We make walking aids and sell them through specialist dealers. Their customers with weak hips want powered help on long walks and stairs, so we need a hip-assist walking exoskeleton, worn at the waist and driving both hips.

1. We expect to sell 800 a year. Dealers would ask about 1,800 euros, which leaves 700 for parts and labour.
2. It weighs no more than 2.4 kg with its battery.
3. Each hip gets 5 N m of help through a five-minute climb, and peaks of 14 N m, both forward and back. Help keeps up with a leg at 500 degrees a second. Everything that carries a hip's torque bears 16 N m.
4. From standing, each thigh moves 100 degrees forward and 25 back. The legs can also swing sideways, and move freely with the power off.
5. It fits hips 330 to 390 mm broad and thighs 40 to 55 cm round. A dealer sets the width with one hand tool; the wearer does the rest without tools.
6. It stands out at most 70 mm beside each hip and 75 mm behind the back, so that the wearer can use an ordinary armchair.
7. It runs for two hours at an average of 30 W, on a 21.6 V supply. It charges from our present charger: 25.2 V, 2 A, 5.5 x 2.1 mm barrel plug.
8. It is sealed to IP54. No metal within reach gets hotter than 55 °C.
9. One movement of the hand stops both drives, even if one electronic switch has failed.
10. People will pick it up by its leg parts. These bear 150 N sideways at the thigh without bending for good.
11. We are a metal and plastics workshop. We can't laminate fibre composites, and two people do all the assembly.

## Design

**What the hip and the armchair ask**

The hardest demands pull against each other: 16 N m at the joint, 70 mm beside the hip, and 2.4 kg. The help reaches the thigh at a cuff 343 mm from the hip axis, so the peak is 16 / 0.343 = 47 N there. The 150 N sideways pull is the harder case for the leg parts, as it makes 150 x 0.336 = 50 N m at the hip.

**A flat drive on the hip axis**

A motor without gears would need nearly eight times the torque of one that fits beside the hip. Two gear stages would allow a smaller motor, but the wearer must turn the drive backward when the power is off, and the rotor's inertia felt at the leg grows with the square of the ratio. Bought strain-wave reducers would take too much of the 700 euros.

I choose a flat frameless motor, 70 x 10 mm, and one planetary stage: 15 sun teeth, 45 on each of three planets and 105 on the fixed ring, which gives 1 + 105/15 = 8:1. The motor gives 0.75 N m rated and 2.1 peak. Less 5% in the gears, the hip gets 5.7 and 15.9 N m. At 21.6 V the motor runs free at 1,570 rpm, or 1,180 degrees a second at the hip; I rate it at 1,000.

From the hip pad's face to the cover's crown the drive takes 8 + 1.5 + 4.4 + 48 = 61.9 mm, within the 70 allowed.

The sun's pitch radius is 3.75 mm, so the peak puts 2.1 / 0.00375 = 560 N on its teeth, or 187 N a planet if they share evenly. Sun and planets are case-hardened 16MnCr5. The ring is broached in pre-hardened 42CrMo4, so no quench can warp it.

One crossed-roller bearing, 40 x 51 x 5 mm, carries the output. The 50 N m side moment equals 2 x 50 / 0.046 = 2.2 kN on it, against 3.9 kN.

**Letting the leg go its own way**

A bar fixed rigidly to the drive would fight every sideways step. A hinge 63 mm below the hip axis lets the bar swing 45 degrees in and 90 out, more than a leg does. At the cuff a second hinge tilts from -8 to +20 degrees, for tapering thighs. Neither is powered. The controller stops the hip at 120 degrees forward and 30 back, and polyurethane buffers stand 3 degrees beyond.

**A hollow bar round the thigh**

The bar runs down the side of the thigh, then sweeps forward and inward to the cuff. As a solid 26 x 14 mm oval in aluminium it would weigh about 236 g. A round tube of 14 mm with a 1 mm wall would see 290 MPa under the side pull, and 6061-T6 bears 240.

A hollow oval with a 1 mm wall weighs about 50 g. At the socket's mouth it sees 150 N x 240 mm x 7 / 1,466 mm⁴ = 172 MPa sideways, and 38 MPa at peak torque. It is made of two pressings, split so that each draws straight off its tool, then welded and heat-treated whole.

At 4 mm where it passes under the gear housing, the output arm would be the weaker piece, and see 150 x 311 / (36 x 4²/6) = about 490 MPa. 7075-T6 typically bears 500, but plate this thick is guaranteed only to about 470. So the arm is 5 mm thick there and 6 mm beyond: 150 x 311 / (36 x 5²/6) = 311 MPa, for 1 mm more beside each hip and some 8 g a side.

**Torque round the back, at any width**

When one hip pushes forward and the other back, the frame is twisted. A one-piece frame would have to be stocked in several widths. Instead two bent 15 mm square tubes slide in an extruded bridge, 35 mm a side. Their flats carry the torque, and 26 mm of tube stays in each sleeve at every setting. Twist gives 16,000 / (2 x 190 x 1.2) = 35 MPa in the tube, and about 40 in the bridge's closed box, which has no hole between the sleeves. One M4 screw pinches each sleeve, and a hex key reaches it from behind.

**Belt and cuffs**

A padded belt sits on the hip bones, and a plastic hanger ties it to each drive. The belt's side bands are set by hook and loop behind the back pad, so they draw out with the frame. Each cuff is a padded shell in front of the thigh and a long pad behind it, on a 25 mm strap.

**Battery, stop and wires**

Six 18650 cells in series suit both the charger and the 21.6 V supply, and hold 6 x 3.6 x 3 = 64.8 Wh against the 60 needed. In one layer, the unit reaches 64 mm behind the wearer's back. Two layers would add 19 mm and break the limit.

Two transistor stages in series feed the drives. A mushroom switch with a single contact would stop nothing if its own stage had failed, and the wearer would have to find the power switch. So the one on the belt's right side has two contacts: one holds its own stage on, and through the other the power switch holds the second stage. One push opens both. Its lead has four cores, and the plug enters the rear housing by an 8.5 mm hole. There is no brake.

Power and data wires run inside the frame tubes, past plastic liners at their ends. No wire crosses a turning joint. A loop in the rear housing takes up the width setting.

**Hot metal and rain**

The motor is bonded into an aluminium cup, which passes its heat to the gear housing. A plastic guard covers that housing's edge, except for a sunk line. Sensors in windings and pod make the driver ease off. Foam, felt, silicone wipers and plugs close the openings. The output angle sensor lies outside these seals, so its board is varnished.

**What 800 a year pays for**

Every drive piece fits both sides, so one mould makes 1,600 covers a year. Covers, rear housing and cuff parts are moulded, with draft, and most cross holes are drilled afterwards to spare slides. Gear housing, motor housing and arm are milled, as their bearing seats need machining anyway. Pads are pressed foam. Motors, bearings, cells, buckles and webbing are bought.

**Building and opening it**

The tubes go into the bridge first, and the harness through them. Each drive is built on the bench, bonded and clamped to its tube, then given its arm, inner shell, driver board and cover. The rear housing, belt and battery follow, and the finished legs go on last. A leg comes off with one clip and pin. To open a pod, take off its belt hanger by two screws, then its cover by four. Four more open the battery cover.

**Check against the brief**

1. Cost: not costed. Parts and labour have to be added up against the 700 euros before release. The single gear stage, the pressed bars and the shared drive pieces serve it.
2. Mass: missed. I estimate 606 g for frame and battery, 1,431 for the two sides and 736 for arms, bars and cuffs: 2.77 kg. Some 370 g must come off. Housings and bridge have to be worked out thinner, as far as 16 N m, the side pull and the motor's heat allow, but that can give only part of it: would you take a heavier unit?
3. Torque and speed: torque is met on the motor's figures, at 5.7 and 15.9 N m. The 1,000 degrees a second hold without load, so the help left at 500 is to be tested, as is the five-minute climb. I expect about ten minutes at 5.7 N m from cold, then about 4 N m without end. Tube and bridge bear 16 N m by calculation; the whole path is to be tested.
4. Movement: met, 120 degrees forward and 30 back, with free side swing. The drag with the power off is to be tested.
5. Fit: hips met, 322 to 392 mm, with one hex key. The wearer sets belt and thigh straps by hand at their buckles. Thighs are to be tested; I expect 37 to 61 cm. The bar has one length for everyone.
6. Room: met, 61.9 mm beside the hip and 64 behind the back.
7. Charging: the charger fits by voltage and socket. But the diode behind the jack keeps the pack somewhat below 25.2 V, and what that takes off the 64.8 Wh has to be worked out. Running time: to be tested. A new battery gives 64.8 / 30 = 2.2 hours, and a cold or aged one may fall short of two.
8. IP54 and 55 °C: to be tested. The driver's limit is set at 48 °C.
9. Stop: met by the circuit. One push on the mushroom switch opens both stages, and either stage alone cuts both drives. The processor checks the mushroom switch's own stage at each start.
10. Side pull: missed at the side hinge. Arm and bar bear it by calculation, with 311 MPa in the arm against 470 guaranteed, and 172 in the bar against 240. Both are to be tested. But the hinge's inner stop has a lever of only 5.5 mm about the pin's axis, so a pull square to the bar puts 150 x 273 / 5.5 = 7.4 kN on the 5 mm pin. That bends it with 7,400 x (18 + 2 x 5) / 8 / 12.3 = about 2,100 MPa, and hardened 420 steel yields at about 1,500. The stop must move farther from the pin, and the pin must grow thicker.
11. Workshop: met, with no laminate. Assembly time is to be tested.

**370 g too many, and a weak side hinge**

The model that follows still has both. The 370 g hold up the release until the new sum and your answer. So does the side hinge, until its stop and pin are redrawn.

design.py (build123d, millimetres) builds the pieces and their assembly, and ends with product, the parts list, where each made piece names the folder of its shop programs. Its other words: bodies: what moves as one, the first standing still; joins: how the copies of a body hold; joints: a tree, each at 0 in the pose drawn; stops: copies that meet at the end of a range; couples: gears, screws, belts and cables; cables: drawn only; order: each copy with the way it comes from, and how far; show: about six seconds of the product at work; stands: false if it is held, hung or bolted down; mounted: what a wall, door or bench holds; yearly: how many are made in a year; spec: the ratings, loads, sizes and flows of such a product; drives: what moves each axis; tools: tool points with their payload. Part 1 of 4:

FILE: design.py
"""Hip-assist walking exoskeleton: two geared hip drives on a tube frame, thigh bars with cuffs, a padded belt."""

import functools
from math import acos, asin, atan2, cos, degrees, hypot, pi, radians, sin, sqrt, tan

from build123d import *


LEFT, RIGHT = 1, -1  # the wearer's sides; the wearer faces -y
SIDES = (LEFT, RIGHT)
FRONT, BEHIND = 1, -1  # the halves of a thigh bar
UP = (Align.CENTER, Align.CENTER, Align.MIN)
DOWN = (Align.CENTER, Align.CENTER, Align.MAX)

HIP_HEIGHT = 503.3
RECLINE = 37
FLEXED = {LEFT: 34, RIGHT: 39}  # thigh forward of the trunk's line
SWUNG = {LEFT: 1, RIGHT: -2}  # bar outward
FLEXION, EXTENSION, OVERRUN = 120, 30, 3  # the controller's limits, and the way on to the buffers
SWING_IN, SWING_OUT = 45, 90  # a hip reaches 30 in and 45 out, so no leg brings a bar to its stops
CUFF_TILTS = (-8, 20)  # a tapering thigh tilts the cuff by about 14
TILTED = CUFF_TILTS[0]
WIDTH_TRAVEL = 35  # each side draws out this far: 322 to 392 between the hip pads, and 16 more as they give

# Pod. In its pieces z runs outward along the hip axis, with the output arm's inner face at ARM_Z, and x toward the tail.
POD_X, TAIL_UP = 175, 45
POD_R, TAIL_AT, TAIL_R = 47, 72, 18
WALL, DRAFT = 1.6, 2
COVER_Z, COVER_TOP, COVER_EDGE, COVER_WALL = 13.5, 48, 5.5, 1.5
FACET_AT, FACET_SPREAD, FACET_SLOPE, FACET_BLEND = 70, 37, 14, 8  # the flat face ends in a point, from which two creases spread
COVER_SCREWS = [(x, way * y) for x, y in ((-20.4, 35.2), (48, 22.5)) for way in (1, -1)]
SHELL_Z, SHELL_TOP, SHELL_EDGE = -4.4, 5.5, 3
GUARD_WALL, GUARD_PLAY = 1.3, 0.1
GASKET_T, TUBE_SEAL_T, TUBE_SEAL_GAP, TUBE_SEAL_X, TUBE_SEAL_W = 1.5, 2, 1.35, 85.6, 4  # foam, squeezed by a third
DRIVER_HOLE, SEAL_WASHER_T = 5, 0.5  # each cover screw is reached through the inner shell, and sealed under its head
SLIDE_ID, SLIDE_OD, SLIDE_T, SLIDE_GAP, SLIDE_PIP_R, SLIDE_PIP_D = 37, 49, 1.5, 9, 21.5, 2
SMALL_PILOT, SMALL_BOSS, SMALL_CLEAR = 1.8, 4.4, 2.4  # for 2.2 mm screws in plastic
CLEARANCE = {2: 2.2, 2.5: 2.7, 3: 3.2, 4: 4.3}
COUNTERSUNK_HEAD = {2.5: 5.6, 3: 6.72}  # ISO 10642
TAP_DRILL = {2: 1.6, 2.5: 2.05, 3: 2.5, 4: 3.3}
PITCH = {2: 0.4, 2.5: 0.45, 3: 0.5, 4: 0.7}

CASE_Z, RIM_FOOT, RIM_TOP, SPLIT_Z = 4.5, 10.7, 12.5, 17.5
NIP = 0.2  # faces beside a clamped bearing ring stand back this far, so that the screws press the ring itself
SPIGOT_INSET, RIM_INSET = 2, 0.4  # the rim lies sunk between cover and guard, where skin doesn't touch it
LIP_D, HUB_R, TAIL_FLOOR, POST_FLOOR, KEEL_FROM, KEEL_W = 48, 28.4, 8.5, 10, 45.7, 31
RELIEF_R, RELIEF_W, RELIEF_FLOOR = 37.6, 12, 15.7
RELIEFS = [(30, 29), (91, 178), (301, 29)]  # start and sweep of the lightening slots
TAIL_POCKET, TAIL_POCKET_R = [(34, 15.5), (73, 15.5), (34, 32.6)], 2.2
LEAD_HOLE, LEAD_HOLE_D, LEAD_D = (40.5, -10.5), 7, 1.6  # the encoder's plug passes through the hole
POST_R, POST_D, BUFFER_D, BUFFER_H = 39.5, 6, 10, 6
POST_HEX, POST_STUD, POST_TOP, POST_THREAD, STUD_RELIEF_D, STUD_RELIEF_L = 8, 4, 17, 6, 3.1, 1.1
FELT_T, FELT_SQUEEZE, FELT_LIP_D = 1, 0.4, 45  # the felt is shut in between a lip and the bearing
SEAL_LAND_D, SEAL_LEAD = 44.2, 0.8  # the arm's clamping face is smaller than the felt's bore, and a cone spreads the felt

# Bearings and the 8:1 planetary stage
OUTPUT_BORE, OUTPUT_OD, OUTPUT_W, OUTPUT_Z = 40, 51, 5, 6
OUTPUT_SHOULDER = 43.4
SPACER_OD, SPACER_T = 55.4, 1
MODULE, PRESSURE, BACKLASH = 0.5, 20, 0.05
CASE_DEPTH, HONE = 0.1, 0.03  # a fifth of the module leaves the teeth a tough core; stock for the grinder
SUN_TEETH, PLANET_TEETH, RING_TEETH, SHIFT = 15, 45, 105, 0.2
RATIO = 1 + RING_TEETH / SUN_TEETH
ORBIT = MODULE * (SUN_TEETH + PLANET_TEETH) / 2
RING_OD, RING_PLAY, RING_BEVEL, RING_Z, RING_TOP = 60, 0.02, 0.3, 12, 18.5
KEY_D, KEY_L, KEY_R = 3, 5, 30.2
PLANET_HUB_L, PLANET_FACE, PLANET_HUB_D = 7, 6, 11
CAGE_D, RACE_BORE, PLANET_BORE, RACE_TIGHT, RACE_LEAD = 7, 7.03, 9, 0.02, 0.2  # pressed in, the race closes by 0.01, and a K4x7x7 cage on a 4 m6 pin runs with 0.01 of play
CARRIER_TOP, SHIM_D, SHIM_T, PLANET_FLOAT = 11.9, 10, 0.2, 0.1
PLANET_HOLE_R, PLANET_HOLE_D, PLANET_HOLE_COUNT = 7.5, 3.7, 8
PIN_D, PIN_L, PIN_TIGHT = 4, 16, 0.03
PLATE_PIN_HOLE, ARM_PIN_HOLE = 4.2, 5  # only the carrier places the planet pins: the plate is bonded round them, and the arm clears them
PILOT_D, PILOT_Z, CARRIER_POCKET_D, CARRIER_POCKET_Z = 20, 1, 17, 6
ARM_DOWEL_R, ARM_DOWEL_L, ARM_DOWEL_Z, ARM_SLOT_L, ARM_SLOT_PLAY = 16, 8, 2.5, 4.6, 0.05  # the pilot centres the arm, and one dowel in a radial slot turns it
ARM_SCREW_HOLE, ARM_SCREW_WELL, ARM_SCREW_SEAT = 3.4, 6, 3.1  # these screws pull on the carrier's thin shoulder, and are tightened to 1 N m
PILLAR_R, PILLAR_D = 17.5, 7
PLATE_D, PLATE_T, PLATE_BORE = 43, 2, 19
MAGNET_D, MAGNET_H, MAGNET_SEAT = 6, 2.5, 6.05
SUN_Z, JOURNAL_D, SEAT_HEX, SEAT_TOP, SEAT_GLUE = 12.4, 6, 5, 37.3, 0.04  # the hexagon bears the motor's peak at 120 MPa

# Motor, its housing and the rotor
STATOR_OD, STATOR_ID, STACK, STACK_Z, WINDING_H, WINDING_OD = 70, 51, 10, 26, 5, 66
STATOR_GLUE, STATOR_KEY_D, STATOR_KEY_HOLE, STATOR_KEY_R = 0.05, 2, 2.1, 35.5  # a dowel in the stack's notch turns its leads to the board's holes
ROTOR_BORE, ROTOR_OVER, AIR_GAP, SLOTS, POLES = 40, 2, 0.6, 18, 20
CUP_R, CUP_TOP, CUP_BRIM, CUP_FLOOR, CUP_POST_D = 36.5, 42, 36.5, 20.2, 14  # above the stator only the four lobes go on
LOBE_R, LOBE_D, LOBE_BLEND, LOBE_ANGLES = 39, 6.4, 4.5, (50, 140, 220, 310)
PLANET_ROOM_D, PLANET_ROOM_TOP, PLATE_ROOM_D, PLATE_ROOM_TOP, STEP_D, STEP_TOP = 55, 19.1, 45, 21.7, 49, 23.2
BEARING_OD, BEARING_W, BEARING_Z, BEARING_LIP_D = 13, 5, 22.5, 11
BOSS_D, PAIR_NIP = 23, 0.3  # two bearings may be 0.24 under their width
KEEPER_T, KEEPER_SCREW_R = 1, 8.8
HUB_WALL, HUB_WEB_Z, HUB_TOP, HUB_FLANGE_D, HUB_BOSS_D, HUB_NOSE = 1.5, 37, 39, 43, 8.2, 40
HUB_WINDOW_R, HUB_WINDOW_D = 12.5, 10
PHASE_R, PHASE_D, PHASE_HOLE, PHASE_ANGLES = 30, 1.8, 2.2, (160, 180, 200)
SENSOR_D, SENSOR_HOLE, SENSOR_ANGLES = 0.6, 1, (-3, 3)  # the leads of the thermistor in the windings

# Boards in the pod
BOARD_T, DRIVER_R = 1.6, 37.5
DRIVER_TAILS = [(51.5, 37), (43.5, 57)]  # length and width; both end short of the screws of the clamp and the cover
HARNESS_SOCKET, LEAD_SOCKET = (44.3, 4.5), (38, 23)  # on the driver board, which lies face down; the first is the middle of the mouth
SOCKET_PEG, SOCKET_PEG_D = 4.6, 3  # behind the mouth of a Micro-Fit socket
ANGLE_BOARD_D, ANGLE_BOARD_T, ANGLE_STEM_L, ANGLE_STEM_W = 18, 0.8, 33, 8

# Frame tubes and their clamps in the pods
TUBE_W, TUBE_WALL, TUBE_CORNER, TUBE_END, TUBE_LEG, TUBE_BEND, TUBE_IN = 15, 1.2, 2, 50, 106, 64, 13
SADDLE_FROM, SADDLE_PLAY, SADDLE_END_R = 46.2, 0.2, 3  # epoxy fills the play
CLAMP_FROM, CLAMP_TO, CLAMP_W, CLAMP_EAR, CLAMP_TOP, CLAMP_CROWN = 50, 74, 31, 23.5, 28.5, 19
CLAMP_SCREWS = [(x, y) for x in (55, 69) for y in (-12.5, 12.5)]
CLAMP_PEG = 62
LINER_L, LINER_WALL, LINER_FLANGE, LINER_FLANGE_T, LINER_EAR, LINER_EAR_W = 7, 1.2, 14, 2, 10.5, 11

# Frame bridge, in the rear housing's frame: a slit sleeve for each tube, and an undrilled box between them for the hips' torque
SLEEVE_FROM, SLEEVE_TO, SLEEVE_PLAY, SLEEVE_LOW, SLEEVE_ROOT, SLEEVE_CROWN = TUBE_IN + WIDTH_TRAVEL, 74, 0.1, -12, 3, 13.5
SLEEVE_WALL, JAW_WALL = 2, 4  # the thin side springs, and the jaws beside the slit are stiff
BOX_LOW, BOX_HIGH, BOX_BACK, BOX_WALL, FOOT_Z, FOOT_T, FOOT_HIGH = -22.5, -9.2, -2, 1.8, -13.5, 2.6, 14.5
EAR_HIGH, EAR_FRONT, EAR_BACK, SLIT_W = 17.5, -8, 7, 1.5
WIRE_WAY_W, WIRE_WAY_FLOOR = 8, -12.5
PINCH_SCREWS = [(x, 13.4) for x in (-61, 61)]  # 1.5 N m, which the short leg of a key gives: only its long leg reaches them. The sleeve bears 2.5 with the hip's peak

# Output arm and side hinge. In the arm x runs down the thigh.
ARM_Z, ARM_T, ARM_W, ARM_HUB_T, ARM_HUB_D, ARM_ROOT, ARM_NECK, ARM_STEP_R = -1, 6, 26, 5, 45, 18, 33, 29  # it is thinner and wider under the gear housing's hub
HINGE_S, HINGE_Z, KNUCKLE_R, FORK_FROM, FORK_W, FORK_EDGE = 63, 14, 6.5, 51, 32, 3
TONGUE_W, TONGUE_INNER, HEEL_R, TONGUE_LEAD = 18, 8.5, 6.1, 0.3
HINGE_PIN_D, PIN_PLAY = 5, 0.03  # the pin is pushed through bushes and tongue by hand; its head and a clip keep it
BUSH_OD, BUSH_L, BUSH_FLANGE_D, BUSH_FLANGE_T, TONGUE_PLAY = 7, 5, 10, 1, 0.05
WASHER_ID, WASHER_OD, WASHER_T, WASHER_ROOM, WASHER_SEAT = 5.3, 10, 0.5, 10.3, 0.55  # a wave washer, 1 high when free, takes the hinge's end play
SOCKET_FROM, SOCKET_FLOOR, SOCKET_TO, SOCKET_W, SOCKET_T, SOCKET_EDGE, SOCKET_BEVEL, GLUE_GAP = 7.5, 11, 33, 31, 18.4, 9, 0.6, 0.15
GLUE_PORT, GLUE_PORT_D = 25, 2.5
PIN_HEAD_D, PIN_HEAD_T, CLIP_GROOVE, CLIP_T, PIN_TIP = 8, 1.5, 4, 0.7, 1.5

# Thigh bar: down the thigh, outward, forward, half its width, half its thickness, twist
BAR_ROWS = [
    (100, HINGE_Z, 0, 13, 7, 0),
    (135, 18, 0, 13.5, 7, 4),
    (168, 22, 3, 14.3, 7.2, 14),
    (200, 21, 12, 15, 7.5, 31),
    (230, 5, 27, 15, 7.3, 50),
    (257, -26, 44, 14.5, 7, 64),
    (283, -60, 58, 14, 6.6, 73),
    (309, -75, 65, 14, 6.5, 75),
]
BAR_FROM, BAR_TO, BAR_PITCH, BAR_SECTIONS = HINGE_S + SOCKET_FLOOR, 330, 4, 44
BAR_WALL = 1  # at the socket 38 MPa at peak torque, and 172 of the 240 that it bears under 150 N sideways on the cuff

# Cuff. In its pieces the origin lies on the pivot, x runs down the thigh and z away from it.
CUFF_BEYOND, CUFF_HOLE = 27, 5.1  # from the bar's last row to the pivot
MOUNT_FROM, MOUNT_TO, MOUNT_W, MOUNT_H, MOUNT_CROWN, MOUNT_SEAT, MOUNT_TAPER = -25, 19, 50, 18.4, 39, -4.4, 1
NOSE_FROM, NOSE_SLOPE, NOSE_WALL = 6, 28, 2  # the mount's crown falls toward its tip
THIGH_R, THIGH_TOP, THIGH_WALL, THIGH_L, THIGH_W, THIGH_CORNER, THIGH_WAIST = 82, -22, 2.2, 98, 110, 18, 72
LUG_Y, LUG_T, LUG_L, LUG_R, TILT_STOP_X, TILT_STOP_T = 19, 3.4, 30, 5.2, 14, 1.6
STRAP_SLOT_Y, STRAP_SLOT_L, STRAP_SLOT_W = 48.5, 27, 4
CUSHION_T, CUSHION_L, CUSHION_W = 8, 76, 86
THIGH_WEB, WAIST_WEB, WEB_T, HEM_L = 25, 38, 1.2, 10
LOOP_W, LOOP_L = 7.5, 18
PAD_L, PAD_W, PAD_T, PAD_CROWN, PAD_END, PAD_TAPER = 280, 126, 9, 420, 76, 46
PAD_KEEPERS, PAD_KEEPER_L, KEEPER_PINCH = (115, 215), 46, 0.3  # the strap is drawn through these
PAD_HANGS = {LEFT: ((110, -326, -163), (-0.03, 0, -1), 208), RIGHT: ((-138, -335, -128), (0.17, 0.03, -1), 111)}  # top, way down, turn
BUCKLE_SLOT, BUCKLE_BAR, BUCKLE_T = 3.6, 3.4, 4.4
BUCKLE_HANGS, ADJUSTER_HANGS = {LEFT: 15, RIGHT: 88}, {LEFT: -5, RIGHT: 30}  # the inner buckle toward the thigh, the adjuster away from it
THIGH_TAILS = {LEFT: [(132, -322, -158)], RIGHT: [(-149, -337, -134), (-153, -337, -172), (-155, -337, -214)]}

FACING_T = 0.5  # the woven back of pads and wings

# Belt: a level ring on the hip bones, whose sides lean inward with them; a hanger drops from it to each pod
BELT_Z, BELT_LEAN = 88, 25
BAND_T, BAND_SQUEEZE, BAND_H, BAND_CORNER, BAND_END = 1.5, 0.5, 76, 40, -46
LUMBAR_H, LUMBAR_W, LUMBAR_CORNER = 112, 170, 16
SIDE_BAND_FROM, TAPE_W, HOOK_L, HOOK_T, PILE_L, PILE_T = 1, 75, 70, 1.7, 36, 0.8  # each side band's tail is set behind the back pad by hook and loop, as far as the frame draws out
STIFFENER_T, STIFFENER_W, STIFFENER_H, STIFFENER_CORNER = 1.5, 144, 102, 12
VENT_D, VENTS = 36, [(x, y) for x in (-42, 0, 42) for y in (-23, 23)]  # in the stiffener
BACK_PAD_W, BACK_PAD_H, BACK_PAD_T, BACK_PAD_CORNER, BACK_PAD_PITCH = 170, 118, 13, 18, 34
HANGER_T, HANGER_R, HANGER_KNEE, HANGER_BEND, HANGER_TAB, HANGER_VENT = 1.5, 46, 42, 6, 30, 44
HIP_PAD_D, HIP_PAD_T = 70, 8
WING_T, WING_FOOT, WING_KNEE, WING_BEND, WING_LEAN, WING_REACH, WING_W, WING_TIP_W = 9, -58, 40, 60, 26, 42, 88, 84
WAIST_SEWN, WAIST_CURL, WAIST_TURN, WAIST_LOCK_L = 56, 11, 95, 14
TAILS = {
    LEFT: [((76, -32, 55), 55), ((58, -52, -5), 75), ((53, -74, -48), 95), ((50, -84, -110), 108), ((44, -84, -210), 112)],
    RIGHT: [((-92, -34, 55), 115), ((-122, -64, 2), 105), ((-146, -92, -45), 100), ((-155, -103, -115), 100), ((-159, -105, -197), 100)],
}
STOP_BEHIND = 36  # the stop switch sits on the belt's right side, under the wearer's palm

# Rear housing. In its pieces the origin lies between the tubes' ends, y runs up and z to the rear
REAR_W, REAR_H, REAR_Y, REAR_CORNER, REAR_FRONT, REAR_BACK = 160, 109, -29.5, 12, FOOT_Z - WALL, 32
LIP_INSET, LIP_H, SPONGE_T, SPONGE_GAP = 0.8, 1.5, 1, 0.68  # sponge on the lip, squeezed by a third
WIPER_GAP, WIPER_SQUEEZE, WIPER_FLANGE, WIPER_FLANGE_T = 1.3, 0.15, 2.6, 1.2  # between tube and notch it is squeezed by a fifth
PROPS, PROP_L, PROP_W, PROP_T, PROP_GAP = [(x, 1.4) for x in (-56, 56)], 14, 8, 1.4, 0.4  # a push on the battery cover lands on the sleeves' crowns by these
STUB_D, STUB_HOLE, WELL_D, WELL_OD, WIDTH_STOP_TOP = 5.8, 6.2, 4.8, 7.6, -6.5
REAR_SCREWS = [(way * x, y) for way in (-1, 1) for x, y in ((40, 16.5), (67, -74.5))]
BELT_SCREWS = [(x, y) for x in (-66, 66) for y in (11, -16)]
KEY_HOLE_D, GROMMET, GROMMET_D, STOP_LEAD_D = 5, (-47, -6), 8.5, 3  # the stop switch's plug, 8.3 across its corners, passes the grommet's hole
MAIN_W, MAIN_H, MAIN_Y, MAIN_Z = 96, 48, -47, -9
MAIN_SCREWS = [(x, y) for x in (-43.5, 43.5) for y in (-19.5, 19.5)]  # these and the sockets are placed on the board
DRIVE_SOCKET_Y, SUPPLY_SOCKET_Y, PANEL_SOCKET, STOP_SOCKET, CHARGE_SOCKET = 7, -9, (35, -13), (43, -6), (-7, -12)
CELL_D, CELL_L, CELL_PITCH, CELL_Y, CELL_Z, LINK_T, CRADLE_Y = 18.4, 65, 19, -45, 19.7, 0.2, 27
CELL_XS = [CELL_PITCH * (k - 2.5) for k in range(6)]
TABS = [(x, CELL_Y - CELL_L / 2) for x in (CELL_XS[0], CELL_XS[-1])]  # the pack's poles lie at the end away from the frame
HOLDER_W, HOLDER_H, HOLDER_WALL, HOLDER_TOP, HOLDER_EAR_W, HOLDER_EAR_T = 114, 66, 1.2, 22, 12, 2.2  # the first two inside
BATTERY_SCREWS, BATTERY_FOAM_W, BATTERY_FOAM_T = [(x, -43) for x in (-62.5, 62.5)], 9, 1.5
STRIP_W, TAB_L, TAB_SLOT_W, BALANCE_HOLE, BALANCE_HOLE_D = 8, 18, 1.6, (0, -30), 4
BUTTONS, BUTTON_D, JACK, JACK_D = [(65, -26.5), (65, -59.5)], 12, (-65, -59.5), 8  # a socket 20 across reaches each nut
SOUND_PORT, SOUND_PORT_D, MEMBRANE_D, MEMBRANE_T = (-65, -26.5), 4, 9, 0.3  # it lets the beeper out, and the cells breathe

# What follows from the sizes above
TUBE_BACK = Vector(0, TUBE_LEG + TUBE_BEND, 0).rotate(Axis.X, TAIL_UP)
HANGER_X, BAND_Y = POD_X + SHELL_Z, TUBE_BACK.Y + REAR_FRONT + BAND_SQUEEZE
TAIL_LIFT = STIFFENER_T + HOOK_T + PILE_T
SIDE_BAND_Y = BAND_Y - BAND_T - TAIL_LIFT
BAND_X = HANGER_X - (BELT_Z - HANGER_KNEE) * tan(radians(BELT_LEAN)) - HANGER_T / cos(radians(BELT_LEAN))
STANDING = 90 + TAIL_UP  # from the tail round the bottom to a plumb thigh
FORK_GAP = TONGUE_W + 2 * (BUSH_FLANGE_T + TONGUE_PLAY)
BUFFER_ANGLE = STANDING - EXTENSION - OVERRUN - degrees(asin((ARM_W + BUFFER_D) / 2 / POST_R))  # the same each way from the tail
POST_ANGLES = (BUFFER_ANGLE, -BUFFER_ANGLE, 0)
GUARD_SEAT = GUARD_WALL + GUARD_PLAY
DECK_Z = SPLIT_Z - NIP  # heat paste fills the gap under the motor housing, and isn't drawn
PLANET_Z = CARRIER_TOP + SHIM_T + PLANET_FLOAT / 2
PILLAR_TOP = CARRIER_TOP + 2 * SHIM_T + PLANET_HUB_L + PLANET_FLOAT
BEARING_TOP = BEARING_Z + 2 * BEARING_W
BOSS_TOP = BEARING_TOP - PAIR_NIP
HOLDER_FLOOR = CELL_Z - CELL_D / 2 - 1  # the foam is squeezed to 1
WIPER_X = (REAR_W - WALL - TUBE_W / sqrt(2) * tan(radians(DRAFT))) / 2


def polar(r, angle):
    return r * cos(radians(angle)), r * sin(radians(angle))


def level(z):
    return Plane.XY.offset(z)


def at_level(points, z):
    return Locations(*[(x, y, z) for x, y in points])


LOBES = [polar(LOBE_R, a) for a in LOBE_ANGLES]
KEYS = [polar(KEY_R, a) for a in POST_ANGLES]
PLANET_PINS = [polar(ORBIT, 120 * k) for k in range(3)]
PILLARS = [polar(PILLAR_R, 60 + 120 * k) for k in range(3)]
ARM_SCREWS = [polar(ORBIT, 30 + 60 * k) for k in range(6)]
ARM_DOWEL = (-ARM_DOWEL_R, 0)
KEEPER_SCREWS = [polar(KEEPER_SCREW_R, 120 * k) for k in range(3)]
PHASES = [polar(PHASE_R, a) for a in PHASE_ANGLES]
SENSOR_LEADS = [polar(PHASE_R, a) for a in SENSOR_ANGLES]
STATOR_KEY = polar(STATOR_KEY_R, LOBE_ANGLES[0])
POSTS = [polar(POST_R, a) for a in POST_ANGLES]  # the first two carry the buffers and the hanger
LEAD_ANGLE = degrees(atan2(LEAD_HOLE[1], LEAD_HOLE[0]))
SLIDE_PIPS = [polar(SLIDE_PIP_R, LEAD_ANGLE + a) for a in (25, 180, -25)]


# ---------------------------------------------------------------- pod covers


def teardrop(inset=0):
    big, small = POD_R - inset, TAIL_R - inset
    turn = degrees(acos((POD_R - TAIL_R) / TAIL_AT))
    (ax, ay), (bx, by) = polar(big, turn), polar(small, turn)
    with BuildSketch(mode=Mode.PRIVATE) as outline:
        with BuildLine():
            ThreePointArc((ax, ay), (-big, 0), (ax, -ay))
            Line((ax, -ay), (TAIL_AT + bx, -by))
            ThreePointArc((TAIL_AT + bx, -by), (TAIL_AT + small, 0), (TAIL_AT + bx, by))
            Line((TAIL_AT + bx, by), (ax, ay))
        make_face()
    return outline.sketch


@functools.cache
def cover_body(inset):
    """The cover's outside, or with an inset the room in it: a flat crown, and two facets that meet in a ridge down the tail."""
    with BuildPart(mode=Mode.PRIVATE) as body:
        extrude(level(COVER_Z) * teardrop(inset), amount=COVER_TOP - inset - COVER_Z, taper=DRAFT)
        for way in (1, -1):
            facet = Pos(FACET_AT, 0, COVER_TOP) * Rot(0, 0, -way * FACET_SPREAD) * Rot(-way * FACET_SLOPE, 0, 0)
            split(bisect_by=Plane(facet).offset(-inset), keep=Keep.BOTTOM)
        for shared, radius in ((2, FACET_BLEND), (1, COVER_EDGE)):  # the creases, then the crown's rim
            crown = [f for f in body.faces() if f.normal_at().Z > 0.5]
            fillet([e for e in body.edges() if sum(e in f.edges() for f in crown) == shared], radius - inset)
    return body.part


def drafted_pin(d, z_from, z_to, draft=0.5):
    """A boss or a core pin of diameter d at z_from that grows toward z_to."""
    low, high = (d / 2, d / 2 + abs(z_to - z_from) * tan(radians(draft)))[:: 1 if z_to > z_from else -1]
    return Solid.make_cone(low, high, abs(z_to - z_from), level(min(z_from, z_to)))


def pilot_hole(d, mouth, floor):
    """A cored hole for a thread-forming screw: d across at half its depth."""
    return drafted_pin(d - abs(mouth - floor) * tan(radians(0.5)), floor, mouth)


def tube_section(more=0, turn=0):
    """The frame tube's outside, grown all round."""
    with BuildSketch(mode=Mode.PRIVATE) as section:
        RectangleRounded(TUBE_W + 2 * more, TUBE_W + 2 * more, TUBE_CORNER + more, rotation=turn)
    return section.sketch


def tube_notch():
    """The cover's opening for the frame tube."""
    r = TUBE_W / 2 + TUBE_SEAL_GAP
    with BuildPart(mode=Mode.PRIVATE) as notch:
        with BuildSketch(Plane.YZ.offset(TAIL_AT + 5)) as arch:
            Polygon((-r - 0.1, COVER_Z), (r + 0.1, COVER_Z), (r - 0.1, SPLIT_Z + r), (0.1 - r, SPLIT_Z + r), align=None)
            fillet(arch.vertices().group_by(Axis.Y)[-1], TUBE_CORNER + TUBE_SEAL_GAP)
        extrude(amount=TAIL_R)
    return notch.part


def make_pod_cover():
    with BuildPart() as cover:
        add(cover_body(0))
        add(cover_body(COVER_WALL), mode=Mode.SUBTRACT)
        add(tube_notch(), mode=Mode.SUBTRACT)
        with Locations(*COVER_SCREWS):
            add(drafted_pin(SMALL_BOSS, DECK_Z, COVER_TOP + 1))
            add(pilot_hole(SMALL_PILOT, DECK_Z, DECK_Z + 19), mode=Mode.SUBTRACT)
        add(cover_body(0), mode=Mode.INTERSECT)
    return cover.part


def gasket_outline():
    with BuildSketch(mode=Mode.PRIVATE) as outline:
        add(teardrop())
        add(teardrop(SPIGOT_INSET), mode=Mode.SUBTRACT)
        with Locations((TAIL_AT + TAIL_R, 0)):
            Rectangle(TAIL_R, TUBE_W + 2 * TUBE_SEAL_GAP, mode=Mode.SUBTRACT)
    return outline.sketch


def make_pod_gasket():
    with BuildPart() as gasket:
        extrude(gasket_outline(), amount=GASKET_T)
    return gasket.part


def tube_seal_outline():
    with BuildSketch(mode=Mode.PRIVATE) as outline:
        add(tube_section(TUBE_SEAL_T))
        add(tube_section(), mode=Mode.SUBTRACT)
        with Locations((0, RIM_TOP - SPLIT_Z - 0.4)):
            Rectangle(2 * TUBE_W, TUBE_W, align=(Align.CENTER, Align.MAX), mode=Mode.SUBTRACT)
    return outline.sketch


def make_tube_seal():
    """A foam saddle over the tube, which closes the cover's notch between the ends of the gasket."""
    with BuildPart() as seal:
        extrude(tube_seal_outline(), amount=TUBE_SEAL_W)
    return seal.part


def guard_room():
    with BuildPart(mode=Mode.PRIVATE) as room:
        extrude(level(RIM_FOOT) * teardrop(GUARD_WALL), amount=SHELL_TOP - RIM_FOOT, taper=0.6)
        with BuildSketch(Plane.YZ.offset(TAIL_AT)):
            with Locations((0, SPLIT_Z)):
                add(tube_section(SADDLE_PLAY))
        extrude(amount=TAIL_R + 1)
    return room.part


def make_rim_guard():
    """It keeps hand and forearm off the gear housing, which takes the motor's heat."""
    with BuildPart() as guard:
        extrude(level(RIM_FOOT) * teardrop(), amount=SHELL_TOP - RIM_FOOT, taper=0.6)
        add(guard_room(), mode=Mode.SUBTRACT)
    return guard.part


@functools.cache
def shell_body(inset):
    with BuildPart(mode=Mode.PRIVATE) as body:
        extrude(level(SHELL_TOP) * teardrop(inset), amount=SHELL_TOP - SHELL_Z - inset, dir=(0, 0, -1))
        draft(body.faces().filter_by(lambda f: abs(f.normal_at().Z) < 0.5), Plane(origin=(0, 0, SHELL_TOP), z_dir=(0, 0, -1)), DRAFT)
        fillet(body.faces().sort_by(Axis.Z)[0].edges(), SHELL_EDGE - inset)
    return body.part


def arm_window():
    """The part of the inner shell's wall that is left open for the arm's sweep."""
    first, last = BUFFER_ANGLE + 5, 355 - BUFFER_ANGLE
    with BuildPart(mode=Mode.PRIVATE) as window:
        with BuildSketch(level(SHELL_Z + WALL)):
            Polygon((0, 0), *[polar(80, first + (last - first) * k / 4) for k in range(5)], align=None)
        extrude(amount=SHELL_TOP - SHELL_Z, taper=-3)
    return window.part


def make_inner_shell():
    floor = SHELL_Z + WALL
    with BuildPart() as shell:
        add(shell_body(0))
        add(shell_body(WALL), mode=Mode.SUBTRACT)
        add(arm_window(), mode=Mode.SUBTRACT)
        with at_level(POSTS, floor):
            Cylinder(4.2, ARM_Z - floor, align=UP)
        with Locations(level(floor)):  # three pips that centre the angle board
            with PolarLocations(ANGLE_BOARD_D / 2 + 0.85, 3, LEAD_ANGLE + 60):
                Cylinder(0.75, 0.6, align=UP)
        with at_level(SLIDE_PIPS, floor):
            Cylinder(SLIDE_PIP_D / 2, 1, align=UP)
        with at_level(COVER_SCREWS, SHELL_Z):
            Cylinder(DRIVER_HOLE / 2, WALL, align=UP, mode=Mode.SUBTRACT)
        add(shell_screw_holes(), mode=Mode.SUBTRACT)
    return shell.part


def shell_screw_holes():
    with BuildPart(mode=Mode.PRIVATE) as holes:
        with Locations(*POSTS[:2]):
            add(drafted_pin(CLEARANCE[3], 0, SHELL_Z))
        with at_level(POSTS[2:], SHELL_Z):
            add(countersunk_hole(3, -SHELL_Z, 1))
    return holes.part


def slide_outline():
    with BuildSketch(mode=Mode.PRIVATE) as outline:
        Circle(SLIDE_OD / 2)
        Circle(SLIDE_ID / 2, mode=Mode.SUBTRACT)
        Rectangle(SLIDE_OD, SLIDE_GAP, rotation=LEAD_ANGLE, align=(Align.MIN, Align.CENTER), mode=Mode.SUBTRACT)  # the angle board's stem passes here
        with Locations(*SLIDE_PIPS):
            Circle(SLIDE_PIP_D / 2 + 0.25, mode=Mode.SUBTRACT)
    return outline.sketch


def make_slide_ring():
    """Where the belt presses the inner shell toward the arm, this bears on the arm's hub."""
    with BuildPart() as ring:
        extrude(slide_outline(), amount=SLIDE_T)
    return ring.part


def countersunk_hole(size, depth, way):
    """A clearance hole from z = 0 along way (1 or -1), with the 90 degree seat of an ISO 10642 head."""
    r, head = CLEARANCE[size] / 2, COUNTERSUNK_HEAD[size] / 2
    with BuildPart(mode=Mode.PRIVATE) as hole:
        with BuildSketch(Plane.XZ):
            Polygon(*[(0, 0), (head, 0), (r, way * (head - r)), (r, way * depth), (0, way * depth)][::way], align=None)
        revolve()
    return hole.part


# ---------------------------------------------------------------- output arm and side hinge


def arm_plan():
    with BuildSketch(mode=Mode.PRIVATE) as plan:
        Circle(ARM_HUB_D / 2)
        end, flare = HINGE_S + KNUCKLE_R, FORK_FROM - 8
        half = [(0, ARM_HUB_D / 2), (ARM_ROOT, ARM_HUB_D / 2), (ARM_NECK, ARM_W / 2), (flare, ARM_W / 2), (FORK_FROM, FORK_W / 2), (end, FORK_W / 2)]
        Polygon(*[(x, -y) for x, y in half], *half[::-1], align=None)
        fillet(plan.vertices().filter_by_position(Axis.X, 10, flare + 1), 8)
    return plan.sketch


def arm_side():
    """The arm seen along the hinge pin: the plate, and the fork that is cranked outward past the pod's rim."""
    top, lean = HINGE_Z + KNUCKLE_R, 42
    touch = Vector(HINGE_S, HINGE_Z) + Vector(*polar(KNUCKLE_R, lean - 90))
    heel = touch.X - (touch.Y - ARM_Z) / tan(radians(lean))
    with BuildSketch(mode=Mode.PRIVATE) as side:
        with BuildLine():
            Polyline((HINGE_S, top), (FORK_FROM, top), (FORK_FROM, ARM_Z + ARM_T), (-ARM_HUB_D, ARM_Z + ARM_T), (-ARM_HUB_D, ARM_Z), (heel, ARM_Z), touch)
            ThreePointArc(touch, (HINGE_S + KNUCKLE_R, HINGE_Z), (HINGE_S, top))
        make_face()
        fillet(side.vertices().sort_by_distance((FORK_FROM, top, 0))[0], FORK_EDGE)
        fillet(side.vertices().sort_by_distance((heel, ARM_Z, 0))[0], 8)
    return side.sketch


def dowel_slot():
    with BuildSketch(mode=Mode.PRIVATE) as slot:
        with Locations(ARM_DOWEL):
            SlotOverall(ARM_SLOT_L, KEY_D + ARM_SLOT_PLAY)
    return slot.sketch


def make_output_arm():
    with BuildPart() as arm:
        extrude(level(ARM_Z) * arm_plan(), amount=HINGE_Z + KNUCKLE_R - ARM_Z)
        extrude(Plane.XZ * arm_side(), amount=FORK_W, both=True, mode=Mode.INTERSECT)
        add(bore(2 * ARM_STEP_R, ARM_Z + ARM_T, ARM_Z + ARM_HUB_T), mode=Mode.SUBTRACT)
        Cylinder(SEAL_LAND_D / 2, OUTPUT_Z, align=UP)  # clamps the output bearing's inner ring
        chamfer(arm.edges().filter_by(GeomType.CIRCLE).filter_by_position(Axis.Z, OUTPUT_Z - 0.01, OUTPUT_Z + 0.01), SEAL_LEAD)
        with Locations((HINGE_S - KNUCKLE_R, 0, 0)):
            Box(3 * KNUCKLE_R, FORK_GAP, 60, align=(Align.MIN, Align.CENTER, Align.CENTER), mode=Mode.SUBTRACT)
        with Locations(Plane.XZ * Pos(HINGE_S, HINGE_Z)):
            Hole(BUSH_OD / 2)
        Hole(PILOT_D / 2)
        with Locations(*PLANET_PINS):
            Hole(ARM_PIN_HOLE / 2)
        extrude(level(ARM_Z) * dowel_slot(), amount=OUTPUT_Z - ARM_Z, mode=Mode.SUBTRACT)
        with Locations(*ARM_SCREWS):
            Hole(ARM_SCREW_HOLE / 2)
        with at_level(ARM_SCREWS, ARM_Z):
            Cylinder(ARM_SCREW_WELL / 2, ARM_SCREW_SEAT - ARM_Z, align=UP, mode=Mode.SUBTRACT)
    return arm.part


def tongue_outline():
    """The tongue seen along the pin. Its outer face, and a flat beside its round heel, meet the fork's floor at the ends of the swing."""
    outer, inner = Vector(*polar(KNUCKLE_R, 180 - SWING_OUT)), Vector(*polar(KNUCKLE_R, 180 + SWING_IN))
    toe = Vector(inner.X + (TONGUE_INNER + inner.Y) * tan(radians(SWING_IN)), -TONGUE_INNER)
    with BuildSketch(mode=Mode.PRIVATE) as outline:
        with BuildLine():
            Polyline(inner, toe, (SOCKET_FROM, toe.Y), (SOCKET_FROM, outer.Y), outer)
            ThreePointArc(outer, polar(HEEL_R, 180 + (SWING_IN - SWING_OUT) / 2), inner)
        make_face()
    return outline.sketch


def socket_section():
    return rounded_outline(SOCKET_W, SOCKET_T, SOCKET_EDGE)


def socket_seat():
    with BuildSketch(mode=Mode.PRIVATE) as seat:
        Ellipse(BAR_ROWS[0][3] + GLUE_GAP, BAR_ROWS[0][4] + GLUE_GAP)
    return seat.sketch


def make_bar_socket():
    with BuildPart() as socket:
        extrude(Plane.YZ.offset(SOCKET_FROM) * socket_section(), amount=SOCKET_TO - SOCKET_FROM)
        chamfer(socket.faces().sort_by(Axis.X)[-1].edges(), SOCKET_BEVEL)
        extrude(Plane.XZ * tongue_outline(), amount=TONGUE_W / 2, both=True)
        extrude(Plane.YZ.offset(SOCKET_FLOOR - GLUE_GAP) * socket_seat(), amount=SOCKET_TO, mode=Mode.SUBTRACT)
        with Locations((GLUE_PORT, 0)):
            Cylinder(GLUE_PORT_D / 2, SOCKET_T, align=UP, mode=Mode.SUBTRACT)
        with Locations(Plane.XZ.offset(TONGUE_W / 2)):
            CounterBoreHole(HINGE_PIN_D / 2, WASHER_ROOM / 2, WASHER_SEAT)
        for mouth in (TONGUE_W / 2 - WASHER_SEAT, -TONGUE_W / 2):
            add(Plane.XZ * bore(HINGE_PIN_D, mouth, 0, TONGUE_LEAD), mode=Mode.SUBTRACT)
    return socket.part


def pin_profile(grip):
    """A headed pin with the groove of a DIN 6799 clip; z = 0 under the head."""
    r, groove, end = (HINGE_PIN_D - PIN_PLAY) / 2, grip + CLIP_T + 0.1, grip + CLIP_T + PIN_TIP
    return [(0, -PIN_HEAD_T), (PIN_HEAD_D / 2 - 0.4, -PIN_HEAD_T), (PIN_HEAD_D / 2, 0.4 - PIN_HEAD_T), (PIN_HEAD_D / 2, 0), (r, 0), (r, grip),
            (CLIP_GROOVE / 2, grip), (CLIP_GROOVE / 2, groove), (r, groove), (r, end - 0.5), (r - 0.5, end), (0, end)]


def turned(profile):
    with BuildPart(mode=Mode.PRIVATE) as piece:
        with BuildSketch(Plane.XZ):
            Polygon(*profile, align=None)
        revolve()
    return piece.part


HINGE_GRIP, CUFF_GRIP = FORK_W + 0.2, MOUNT_W + 0.2 + 2 * MOUNT_FROM * tan(radians(MOUNT_TAPER)) + 0.2


def make_hinge_pin():
    return turned(pin_profile(HINGE_GRIP))


def make_cuff_pin():
    return turned(pin_profile(CUFF_GRIP))


# ---------------------------------------------------------------- thigh bars


@functools.cache
def bar_stations():
    """Centre, heading, half width, half thickness and twist at even steps down the right bar. x down the thigh, y forward, z outward."""
    line = Edge.make_spline([Vector(s, f, w) for s, w, f, *_ in BAR_ROWS], [Vector(1, 0, 0), Vector(*polar(1, BAR_PITCH))])
    shape = Edge.make_spline([Vector(a, b, turn) for *_, a, b, turn in BAR_ROWS], [Vector(0, 0, 0.01)] * 2, parameters=[r[0] for r in BAR_ROWS], scale=False)
    stations = []
    for k in range(BAR_SECTIONS):
        s = BAR_FROM + (BAR_TO - BAR_FROM) * k / (BAR_SECTIONS - 1)
        inside, low, high = min(max(s, BAR_ROWS[0][0]), BAR_ROWS[-1][0]), 0, 1
        for _ in range(30):
            u = (low + high) / 2
            low, high = (u, high) if (line @ u).X < inside else (low, u)
        sizes = Vector(shape.geom_adaptor().Value(inside))
        stations.append((line @ u + (line % u) * ((s - (line @ u).X) / (line % u).X), line % u, *sizes))
    return stations


def bar_arc(station, inset, half, side):
    """Half of the oval in the plane across the thigh, from its inner extreme to its outer: the one in front or the one behind."""
    centre, heading, a, b, twist = station
    thick = Vector(0, sin(radians(twist)), cos(radians(twist)))
    wide = thick.cross(heading).normalized()
    axes = [v - heading * (v.X / heading.X) for v in (wide * (a - inset), heading.cross(wide) * (b - inset))]
    phase = atan2(axes[1].Z, axes[0].Z)
    across, rise = axes[0] * cos(phase) + axes[1] * sin(phase), axes[1] * cos(phase) - axes[0] * sin(phase)
    rise *= half if rise.Y > 0 else -half
    handed = lambda v: Vector(v.X, -side * v.Y, v.Z)
    points = [handed(centre - across * cos(pi * k / 10) + rise * sin(pi * k / 10)) for k in range(11)]
    return Edge.make_spline(points, [handed(rise) * (way * pi / 10) for way in (1, -1)], parameters=list(range(11)), scale=False)


def bar_arcs(side, half):
    """The outside and the inside of one half at every station."""
    return [(bar_arc(station, 0, half, side), bar_arc(station, BAR_WALL, half, side)) for station in bar_stations()]


@functools.cache
def make_bar_half(side, half):
    sections = [Wire([skin, Edge.make_line(skin @ 1, room @ 1), room, Edge.make_line(room @ 0, skin @ 0)]) for skin, room in bar_arcs(side, half)]
    with BuildPart() as bar:
        add(Solid.make_loft(sections))
    return bar.part


def make_left_bar_front():
    return make_bar_half(LEFT, FRONT)


def make_left_bar_rear():
    return make_bar_half(LEFT, BEHIND)


def make_right_bar_front():
    return make_bar_half(RIGHT, FRONT)


def make_right_bar_rear():
    return make_bar_half(RIGHT, BEHIND)


# ---------------------------------------------------------------- cuffs


def mount_section(x, inset=0):
    less = inset + (x - MOUNT_FROM) * tan(radians(MOUNT_TAPER))
    w, h, crown = MOUNT_W / 2 - less, MOUNT_H / 2 - less, MOUNT_CROWN / 2 - less
    with BuildSketch(Plane.YZ.offset(x), mode=Mode.PRIVATE) as section:
        Polygon((w, -h), (w, h - 4.5), (crown, h), (-crown, h), (-w, h - 4.5), (-w, -h), align=None)
        fillet(section.vertices().filter_by_position(Axis.Y, 0, h + 1), 4)
    return section.sketch


NOSE = Plane(Pos(NOSE_FROM, 0, MOUNT_H / 2) * Rot(0, NOSE_SLOPE, 0))


def mount_body():
    with BuildPart(mode=Mode.PRIVATE) as body:
        loft([mount_section(MOUNT_FROM), mount_section(MOUNT_TO - 2), mount_section(MOUNT_TO, 1.2)], ruled=True)
        split(bisect_by=NOSE, keep=Keep.BOTTOM)
    return body.part


def mount_room():
    """The bar's seat, the cored nose beyond it, and a chamber on each side for a lug of the thigh shell."""
    a, b, end = BAR_ROWS[-1][3] + GLUE_GAP, BAR_ROWS[-1][4] + GLUE_GAP, MOUNT_TO - 2.2
    with BuildPart(mode=Mode.PRIVATE) as room:
        for ends in (((MOUNT_FROM, 0.2), (MOUNT_SEAT, 0)), ((MOUNT_SEAT, -0.6), (end, -1))):
            for x, more in ends:
                with BuildSketch(Plane.YZ.offset(x)):
                    Ellipse(a + more, b + more)
            loft(ruled=True)
        for way in (1, -1):
            for x, more in ((MOUNT_FROM, 0.4), (end, 0)):
                near, far, top, low = LUG_Y - LUG_T / 2 - 0.2 - more, LUG_Y + LUG_T / 2 + 0.7 + more, LUG_R + 0.7 + more, -MOUNT_H / 2 - 1
                with BuildSketch(Plane.YZ.offset(x)):
                    corners = [(near - 5.5 - 2 * more, low), (far, low), (far, top - 1.2), (far - 1.2, top), (near - 4 - 2 * more, top), (near, 2 - more), (near, -3.6 + more), (near - 5 - 2 * more, -7.4 + more)]
                    Polygon(*[(way * y, z) for y, z in corners][::way], align=None)
            loft(ruled=True)
        split(bisect_by=NOSE.offset(-NOSE_WALL), keep=Keep.BOTTOM)
    return room.part


def make_cuff_mount():
    with BuildPart() as mount:
        add(mount_body())
        add(mount_room(), mode=Mode.SUBTRACT)
        with Locations(Plane.XZ):
            Hole(CUFF_HOLE / 2)
    return mount.part


def thigh_drum(depth):
    """The thigh as a cylinder, that far under the shell's outer face."""
    return Solid.make_cylinder(THIGH_R - depth, 3 * THIGH_L, Plane((-1.5 * THIGH_L, 0, THIGH_TOP - THIGH_R), z_dir=(1, 0, 0)))


def thigh_height(y, depth=0):
    return THIGH_TOP - THIGH_R + sqrt((THIGH_R - depth) ** 2 - y * y)


def mount_underside(x, tilt):
    """How far the mount reaches down at x when it is tilted toward that end."""
    half = MOUNT_H / 2 - (x - MOUNT_FROM) * tan(radians(MOUNT_TAPER))
    return -abs(x) * tan(radians(tilt)) - half / cos(radians(tilt))


@functools.cache
def thigh_blank():
    """The thigh shell as it leaves the mould."""
    rim, foot = thigh_height(THIGH_W / 2, THIGH_WALL), thigh_height(LUG_Y + LUG_T) - 1
    with BuildPart(mode=Mode.PRIVATE) as shell:
        with BuildSketch(level(rim - 1)) as outline:
            with BuildLine():
                for way in (1, -1):
                    ThreePointArc((way * THIGH_L / 2, -THIGH_W / 2), (way * THIGH_WAIST / 2, 0), (way * THIGH_L / 2, THIGH_W / 2))
                    Line((-THIGH_L / 2, way * THIGH_W / 2), (THIGH_L / 2, way * THIGH_W / 2))
            make_face()
            fillet(outline.vertices(), THIGH_CORNER)
        extrude(amount=THIGH_TOP - rim + 2, taper=1)
        add(thigh_drum(0), mode=Mode.INTERSECT)
        for way, tilt in zip((1, -1), map(abs, CUFF_TILTS)):
            with BuildPart():
                with BuildSketch(Plane.XZ.offset(-way * LUG_Y)) as lug:
                    lean = atan2(LUG_L / 2, -foot) - asin(LUG_R / hypot(LUG_L / 2, foot))
                    Polygon((-LUG_L / 2, foot), (LUG_L / 2, foot), (0, LUG_R / sin(lean)), align=None)
                    fillet(lug.vertices().sort_by(Axis.Y)[-1], LUG_R)
                extrude(amount=LUG_T, both=True)
                with BuildSketch(Plane.YZ):
                    with Locations((way * LUG_Y, (LUG_R + 1 + foot) / 2)):
                        Trapezoid(LUG_T + 0.5, LUG_R + 1 - foot, 89.4)
                extrude(amount=LUG_L, both=True, mode=Mode.INTERSECT)
            with Locations(Pos(way * (TILT_STOP_X - TILT_STOP_T / 2), 0) * Rot(0, 0, 90)):  # the mount tips onto these
                add(rib(2 * LUG_Y, TILT_STOP_T, foot, mount_underside(way * TILT_STOP_X, tilt)))
        add(thigh_drum(THIGH_WALL), mode=Mode.SUBTRACT)
        add(strap_slots(), mode=Mode.SUBTRACT)
    return shell.part


def strap_slots():
    with BuildPart(mode=Mode.PRIVATE) as slots:
        with BuildSketch(level(thigh_height(STRAP_SLOT_Y + STRAP_SLOT_W, THIGH_WALL))):
            with GridLocations(0, 2 * STRAP_SLOT_Y, 1, 2):
                RectangleRounded(STRAP_SLOT_L, STRAP_SLOT_W, 1)
        extrude(amount=14, taper=-1)
    return slots.part


def make_thigh_shell():
    with BuildPart() as shell:
        add(thigh_blank())
        with Locations(Plane.XZ):
            Hole(CUFF_HOLE / 2)
    return shell.part

def make_thigh_cushion():
    low = thigh_height(CUSHION_W / 2, THIGH_WALL + CUSHION_T) - 1
    with BuildPart() as cushion:
        with BuildSketch(level(THIGH_TOP)):
            RectangleRounded(CUSHION_L, CUSHION_W + 2, 12)
        extrude(amount=low - THIGH_TOP)
        draft(cushion.faces().filter_by(lambda f: abs(f.normal_at().Z) < 0.5), Plane(origin=(0, 0, THIGH_TOP), z_dir=(0, 0, -1)), 3)
        add(thigh_drum(THIGH_WALL), mode=Mode.INTERSECT)
        add(thigh_drum(THIGH_WALL + CUSHION_T), mode=Mode.SUBTRACT)
        fillet(min(cushion.faces(), key=lambda f: f.normal_at().Z).edges(), 3.5)
    return cushion.part


def pad_outline():
    with BuildSketch(mode=Mode.PRIVATE) as outline:
        half = [(0, PAD_END / 2), (PAD_TAPER, PAD_W / 2), (PAD_L - PAD_TAPER, PAD_W / 2), (PAD_L, PAD_END / 2)]
        Polygon(*[(x, -y) for x, y in half], *half[::-1], align=None)
        fillet(outline.vertices().filter_by_position(Axis.X, 1, PAD_L - 1), 70)
        fillet(outline.vertices().group_by(Axis.X)[0] + outline.vertices().group_by(Axis.X)[-1], 12)
    return outline.sketch


def make_rear_thigh_pad():
    with BuildPart() as pad:
        extrude(pad_outline(), amount=PAD_T + 1, taper=5)
        with Locations((PAD_L / 2, 0, PAD_T - PAD_CROWN)):
            Cylinder(PAD_CROWN, 2 * PAD_L, rotation=(0, 90, 0), mode=Mode.INTERSECT)
        fillet(max(pad.faces(), key=lambda f: f.normal_at().Z).edges(), 3)
    return pad.part


def make_pad_facing():
    with BuildPart() as facing:
        extrude(pad_outline(), amount=FACING_T)
    return facing.part


# ---------------------------------------------------------------- belt. The origin lies between the hips.

BELT_SLANT = Plane(origin=(BAND_X, 0, BELT_Z), x_dir=(cos(radians(BELT_LEAN)), 0, sin(radians(BELT_LEAN))), z_dir=(-sin(radians(BELT_LEAN)), 0, cos(radians(BELT_LEAN))))


@functools.cache
def make_left_side_band():
    """From its tail in the middle of the back round a corner, which is rolled about a leaning axis, to the wing."""
    with BuildLine(BELT_SLANT.offset(-2 * BAND_H), mode=Mode.PRIVATE) as line:
        FilletPolyline((-2 * BAND_X, SIDE_BAND_Y), (0, SIDE_BAND_Y), (0, BAND_END), radius=BAND_CORNER)
    strip = Solid.make_box(2 * BAND_X, 4 * BAND_Y, BAND_H, Plane((SIDE_BAND_FROM, -2 * BAND_Y, BELT_Z - BAND_H / 2)))
    skin = Shell([(Face.extrude(edge, BELT_SLANT.z_dir * 4 * BAND_H) & strip).faces()[0] for edge in line.edges()])
    with BuildPart() as band:
        add(Solid.thicken(skin, -BAND_T * skin.faces().sort_by(Axis.Y)[-1].normal_at().Y))
    return band.part


def make_right_side_band():
    with BuildPart() as band:
        mirror(make_left_side_band(), about=Plane.YZ)
    return band.part


def lumbar_outline():
    return rounded_outline(LUMBAR_W, LUMBAR_H, LUMBAR_CORNER)


def make_waist_band():
    """The belt's back, which rises over the small of the back."""
    with BuildPart() as band:
        extrude(lumbar_outline(), amount=BAND_T)
        with Locations(*BELT_HOLES):
            Hole(STUB_HOLE / 2)
    return band.part


def rounded_outline(width, height, corner):
    with BuildSketch(mode=Mode.PRIVATE) as outline:
        RectangleRounded(width, height, corner)
    return outline.sketch


BELT_HOLES = [(x, TUBE_BACK.Z - BELT_Z + y) for x, y in BELT_SCREWS]


def stiffener_outline(more=0):
    return rounded_outline(STIFFENER_W + 2 * more, STIFFENER_H + 2 * more, STIFFENER_CORNER + more)


def make_lumbar_stiffener():
    with BuildPart() as stiffener:
        extrude(stiffener_outline(), amount=STIFFENER_T)
        for places, d in ((BELT_HOLES, CLEARANCE[3]), (VENTS, VENT_D)):
            with Locations(*places):
                Hole(d / 2)
    return stiffener.part


def make_tape(length, thickness):
    with BuildPart() as tape:
        with Locations((SIDE_BAND_FROM + length / 2, 0)):
            Box(length, TAPE_W, thickness, align=UP)
    return tape.part


def make_hook_tape():
    """It is punched for the head of a belt screw, twice so that it fits either side."""
    x, y = BELT_HOLES[-1]
    with BuildPart() as tape:
        add(make_tape(HOOK_L, HOOK_T))
        with Locations((x, y), (x, -y)):
            Hole(STUB_HOLE / 2)
    return tape.part


def stiffener_room():  # for the stiffener and the side bands' tails, and for a key to reach the screws
    with BuildPart(mode=Mode.PRIVATE) as room:
        extrude(stiffener_outline(1), amount=STIFFENER_T)
        extrude(Face.make_rect(BACK_PAD_W + 4, BAND_H + 2), amount=TAIL_LIFT + BAND_T, taper=5)
        with Locations(*BELT_HOLES):
            Box(6, 6, TAIL_LIFT + BAND_T, align=(Align.CENTER, Align.MAX, Align.MIN))
        with at_level(BELT_HOLES, STIFFENER_T):
            Cone(3.8, 3.2, BACK_PAD_T - STIFFENER_T, align=UP)
    return room.part


def make_back_pad():
    with BuildPart() as pad:
        extrude(rounded_outline(BACK_PAD_W, BACK_PAD_H, BACK_PAD_CORNER), amount=BACK_PAD_T, taper=5)
        fillet(pad.faces().sort_by(Axis.Z)[-1].edges(), 7)
        with BuildSketch(Plane.XZ):  # air channels
            with Locations((0, BACK_PAD_T + 2)), GridLocations(BACK_PAD_PITCH, 0, 4, 1):
                Circle(4.5)
        extrude(amount=BACK_PAD_H, both=True, mode=Mode.SUBTRACT)
        add(stiffener_room(), mode=Mode.SUBTRACT)
    return pad.part


HANGER_HOLES = [tuple(Vector(p).rotate(Axis.Z, turn))[:2] for p in POSTS[:2] for turn in (TAIL_UP, 180 - TAIL_UP)]  # a pair for either side


def hanger_outline(top):
    with BuildSketch(mode=Mode.PRIVATE) as outline:
        Circle(HANGER_R)
        Rectangle(2 * HANGER_R, top, align=(Align.CENTER, Align.MIN))
    return outline.sketch


def make_hip_hanger():
    """It is screwed to the pod and sewn to the belt, is bent at its knee, and draws the side band out with the pod as the width is set. y runs up and z inward."""
    with BuildPart() as hanger:
        with BuildSketch(Plane.YZ):
            with BuildLine():
                FilletPolyline((-HANGER_R, 0), (HANGER_KNEE, 0), Vector(HANGER_KNEE, 0) + Vector(*polar(HANGER_TAB, BELT_LEAN)), radius=HANGER_BEND)
                offset(amount=HANGER_T, side=Side.LEFT)
            make_face()
        extrude(amount=HANGER_R, both=True)
        extrude(hanger_outline(HANGER_KNEE + HANGER_TAB), amount=HANGER_TAB, mode=Mode.INTERSECT)
        Hole(HANGER_VENT / 2)
        with Locations(*HANGER_HOLES):
            Hole(CLEARANCE[3] / 2)
    return hanger.part


def make_hip_pad():
    with BuildPart() as pad:
        with BuildSketch():
            Circle(HIP_PAD_D / 2)
        extrude(amount=HIP_PAD_T, taper=5)
        fillet(pad.faces().sort_by(Axis.Z)[-1].edges(), 6)
    return pad.part


WING_CHORD = WING_LEAN / 2  # the wing is pressed square to its chord


def wing_line(depth, past=0):
    """The wing's curve, that far under its outer face: along the hip bone, round the knee, inward to the tip. x is outward, y forward."""
    r = WING_BEND - depth
    knee = Vector(-WING_BEND, WING_KNEE) + Vector(*polar(r, WING_LEAN))
    with BuildLine(mode=Mode.PRIVATE) as line:
        Line((-depth, WING_FOOT - past), (-depth, WING_KNEE))
        RadiusArc((-depth, WING_KNEE), knee, -r)
        PolarLine(knee, WING_REACH + past, 90 + WING_LEAN)
    return line.wire()


def wing_slab(outer, inner, width):
    a, b = wing_line(outer, 40), wing_line(inner, 40)
    section = Face(Wire([*a.edges(), Edge.make_line(a @ 1, b @ 1), *b.edges(), Edge.make_line(b @ 0, a @ 0)]))
    return Solid.extrude(Pos(0, 0, -width / 2) * section, (0, 0, width))


def wing_outline(inset=0):
    """The wing seen square to its chord, which runs along x."""
    chord = Vector(*polar(1, 90 + WING_CHORD))
    foot, tip = (wing_line(WING_T / 2) @ 0).dot(chord), (wing_line(WING_T / 2) @ 1).dot(chord)
    with BuildSketch(mode=Mode.PRIVATE) as outline:
        half = [(foot, WING_TIP_W / 2 - 6), ((foot + tip) / 2, WING_W / 2 + 3), (tip, WING_TIP_W / 2)]
        Polygon(*[(x, -y) for x, y in half], *half[::-1], align=None)
        fillet(outline.vertices().group_by(Axis.X)[1], 150)
        fillet(outline.vertices().group_by(Axis.X)[0] + outline.vertices().group_by(Axis.X)[-1], 34)
        if inset:
            offset(amount=-inset)
    return outline.sketch


WING_VIEW = Plane(origin=(0, 0, 0), x_dir=polar(1, 90 + WING_CHORD), z_dir=polar(1, WING_CHORD))
FACING_INSET = 5


def make_wing():
    with BuildPart() as wing:
        extrude(WING_VIEW * wing_outline(), amount=60, both=True)
        add(wing_slab(FACING_T, WING_T, 2 * WING_W), mode=Mode.INTERSECT)
        broad = [f for f in wing.faces() if abs(f.normal_at().dot(WING_VIEW.z_dir)) > 0.5]
        fillet([e for f in broad for e in f.edges() if sum(e in g.edges() for g in broad) == 1], 3.2)
    return wing.part


def make_wing_facing():
    with BuildPart() as facing:
        extrude(WING_VIEW * wing_outline(FACING_INSET), amount=60, both=True)
        add(wing_slab(0, FACING_T, 2 * WING_W), mode=Mode.INTERSECT)
    return facing.part


def ribbon(points, across, ways, width):
    """Webbing that hangs through the points; across gives the way of its width at each of them."""
    marks = [sum((b - a).length for a, b in zip(points[:k], points[1:])) for k in range(len(points))]
    line, steps, sections = Edge.make_spline(points, ways, parameters=marks, scale=False).geom_adaptor(), 6, []
    for i, t in [(0, 0), *((i, (k + 1) / steps) for i in range(len(points) - 1) for k in range(steps))]:
        run = marks[i] * (1 - t) + marks[i + 1] * t
        heading = Vector(line.DN(run, 1))
        normal = heading.cross(across[i] * (1 - t) + across[i + 1] * t)
        sections.append(Wire.make_rect(WEB_T, width, Plane(Vector(line.Value(run)), x_dir=normal, z_dir=heading)))
    return Solid.make_loft(sections)


def hem(end, across, width):
    """The end of a hanging strap is folded twice and sewn, so that it can't run out of its lock."""
    return Plane(end, x_dir=across, z_dir=(0, 0, 1)) * Pos(0, WEB_T / 3, -WEB_T) * make_block(width + 0.4, 3 * WEB_T, HEM_L)


def waist_line():
    """The waist strap's line in the wing's frame: along the band, down from its end onto the wing, round the wing's tip and through the lock."""
    tip, leaves, normal = wing_line(-WEB_T / 2) @ 1, Vector(BAND_T + WEB_T / 2, -BAND_END), Vector(*polar(1, WING_LEAN))
    with BuildLine(mode=Mode.PRIVATE) as line:
        Line(leaves - Vector(0, WAIST_SEWN), leaves)
        bend = JernArc(leaves, (0, 1), (tip - leaves).dot(normal) / (1 - normal.X), WING_LEAN)
        reach = Line(bend @ 1, tip)
        curl = JernArc(tip, reach % 1, WAIST_CURL, WAIST_TURN)
        Line(curl @ 1, curl @ 1 + curl % 1 * WAIST_LOCK_L)
    return line.wire()


WORN = Rot(-RECLINE, 0, 0)


def wing_place(side):
    x, _, z = BELT_SLANT.x_dir
    return WORN * Plane(origin=(side * BAND_X, 0, BELT_Z), x_dir=(side * x, 0, z), z_dir=(z, 0, -side * x)).location * Pos(-BAND_T, 0, 0)
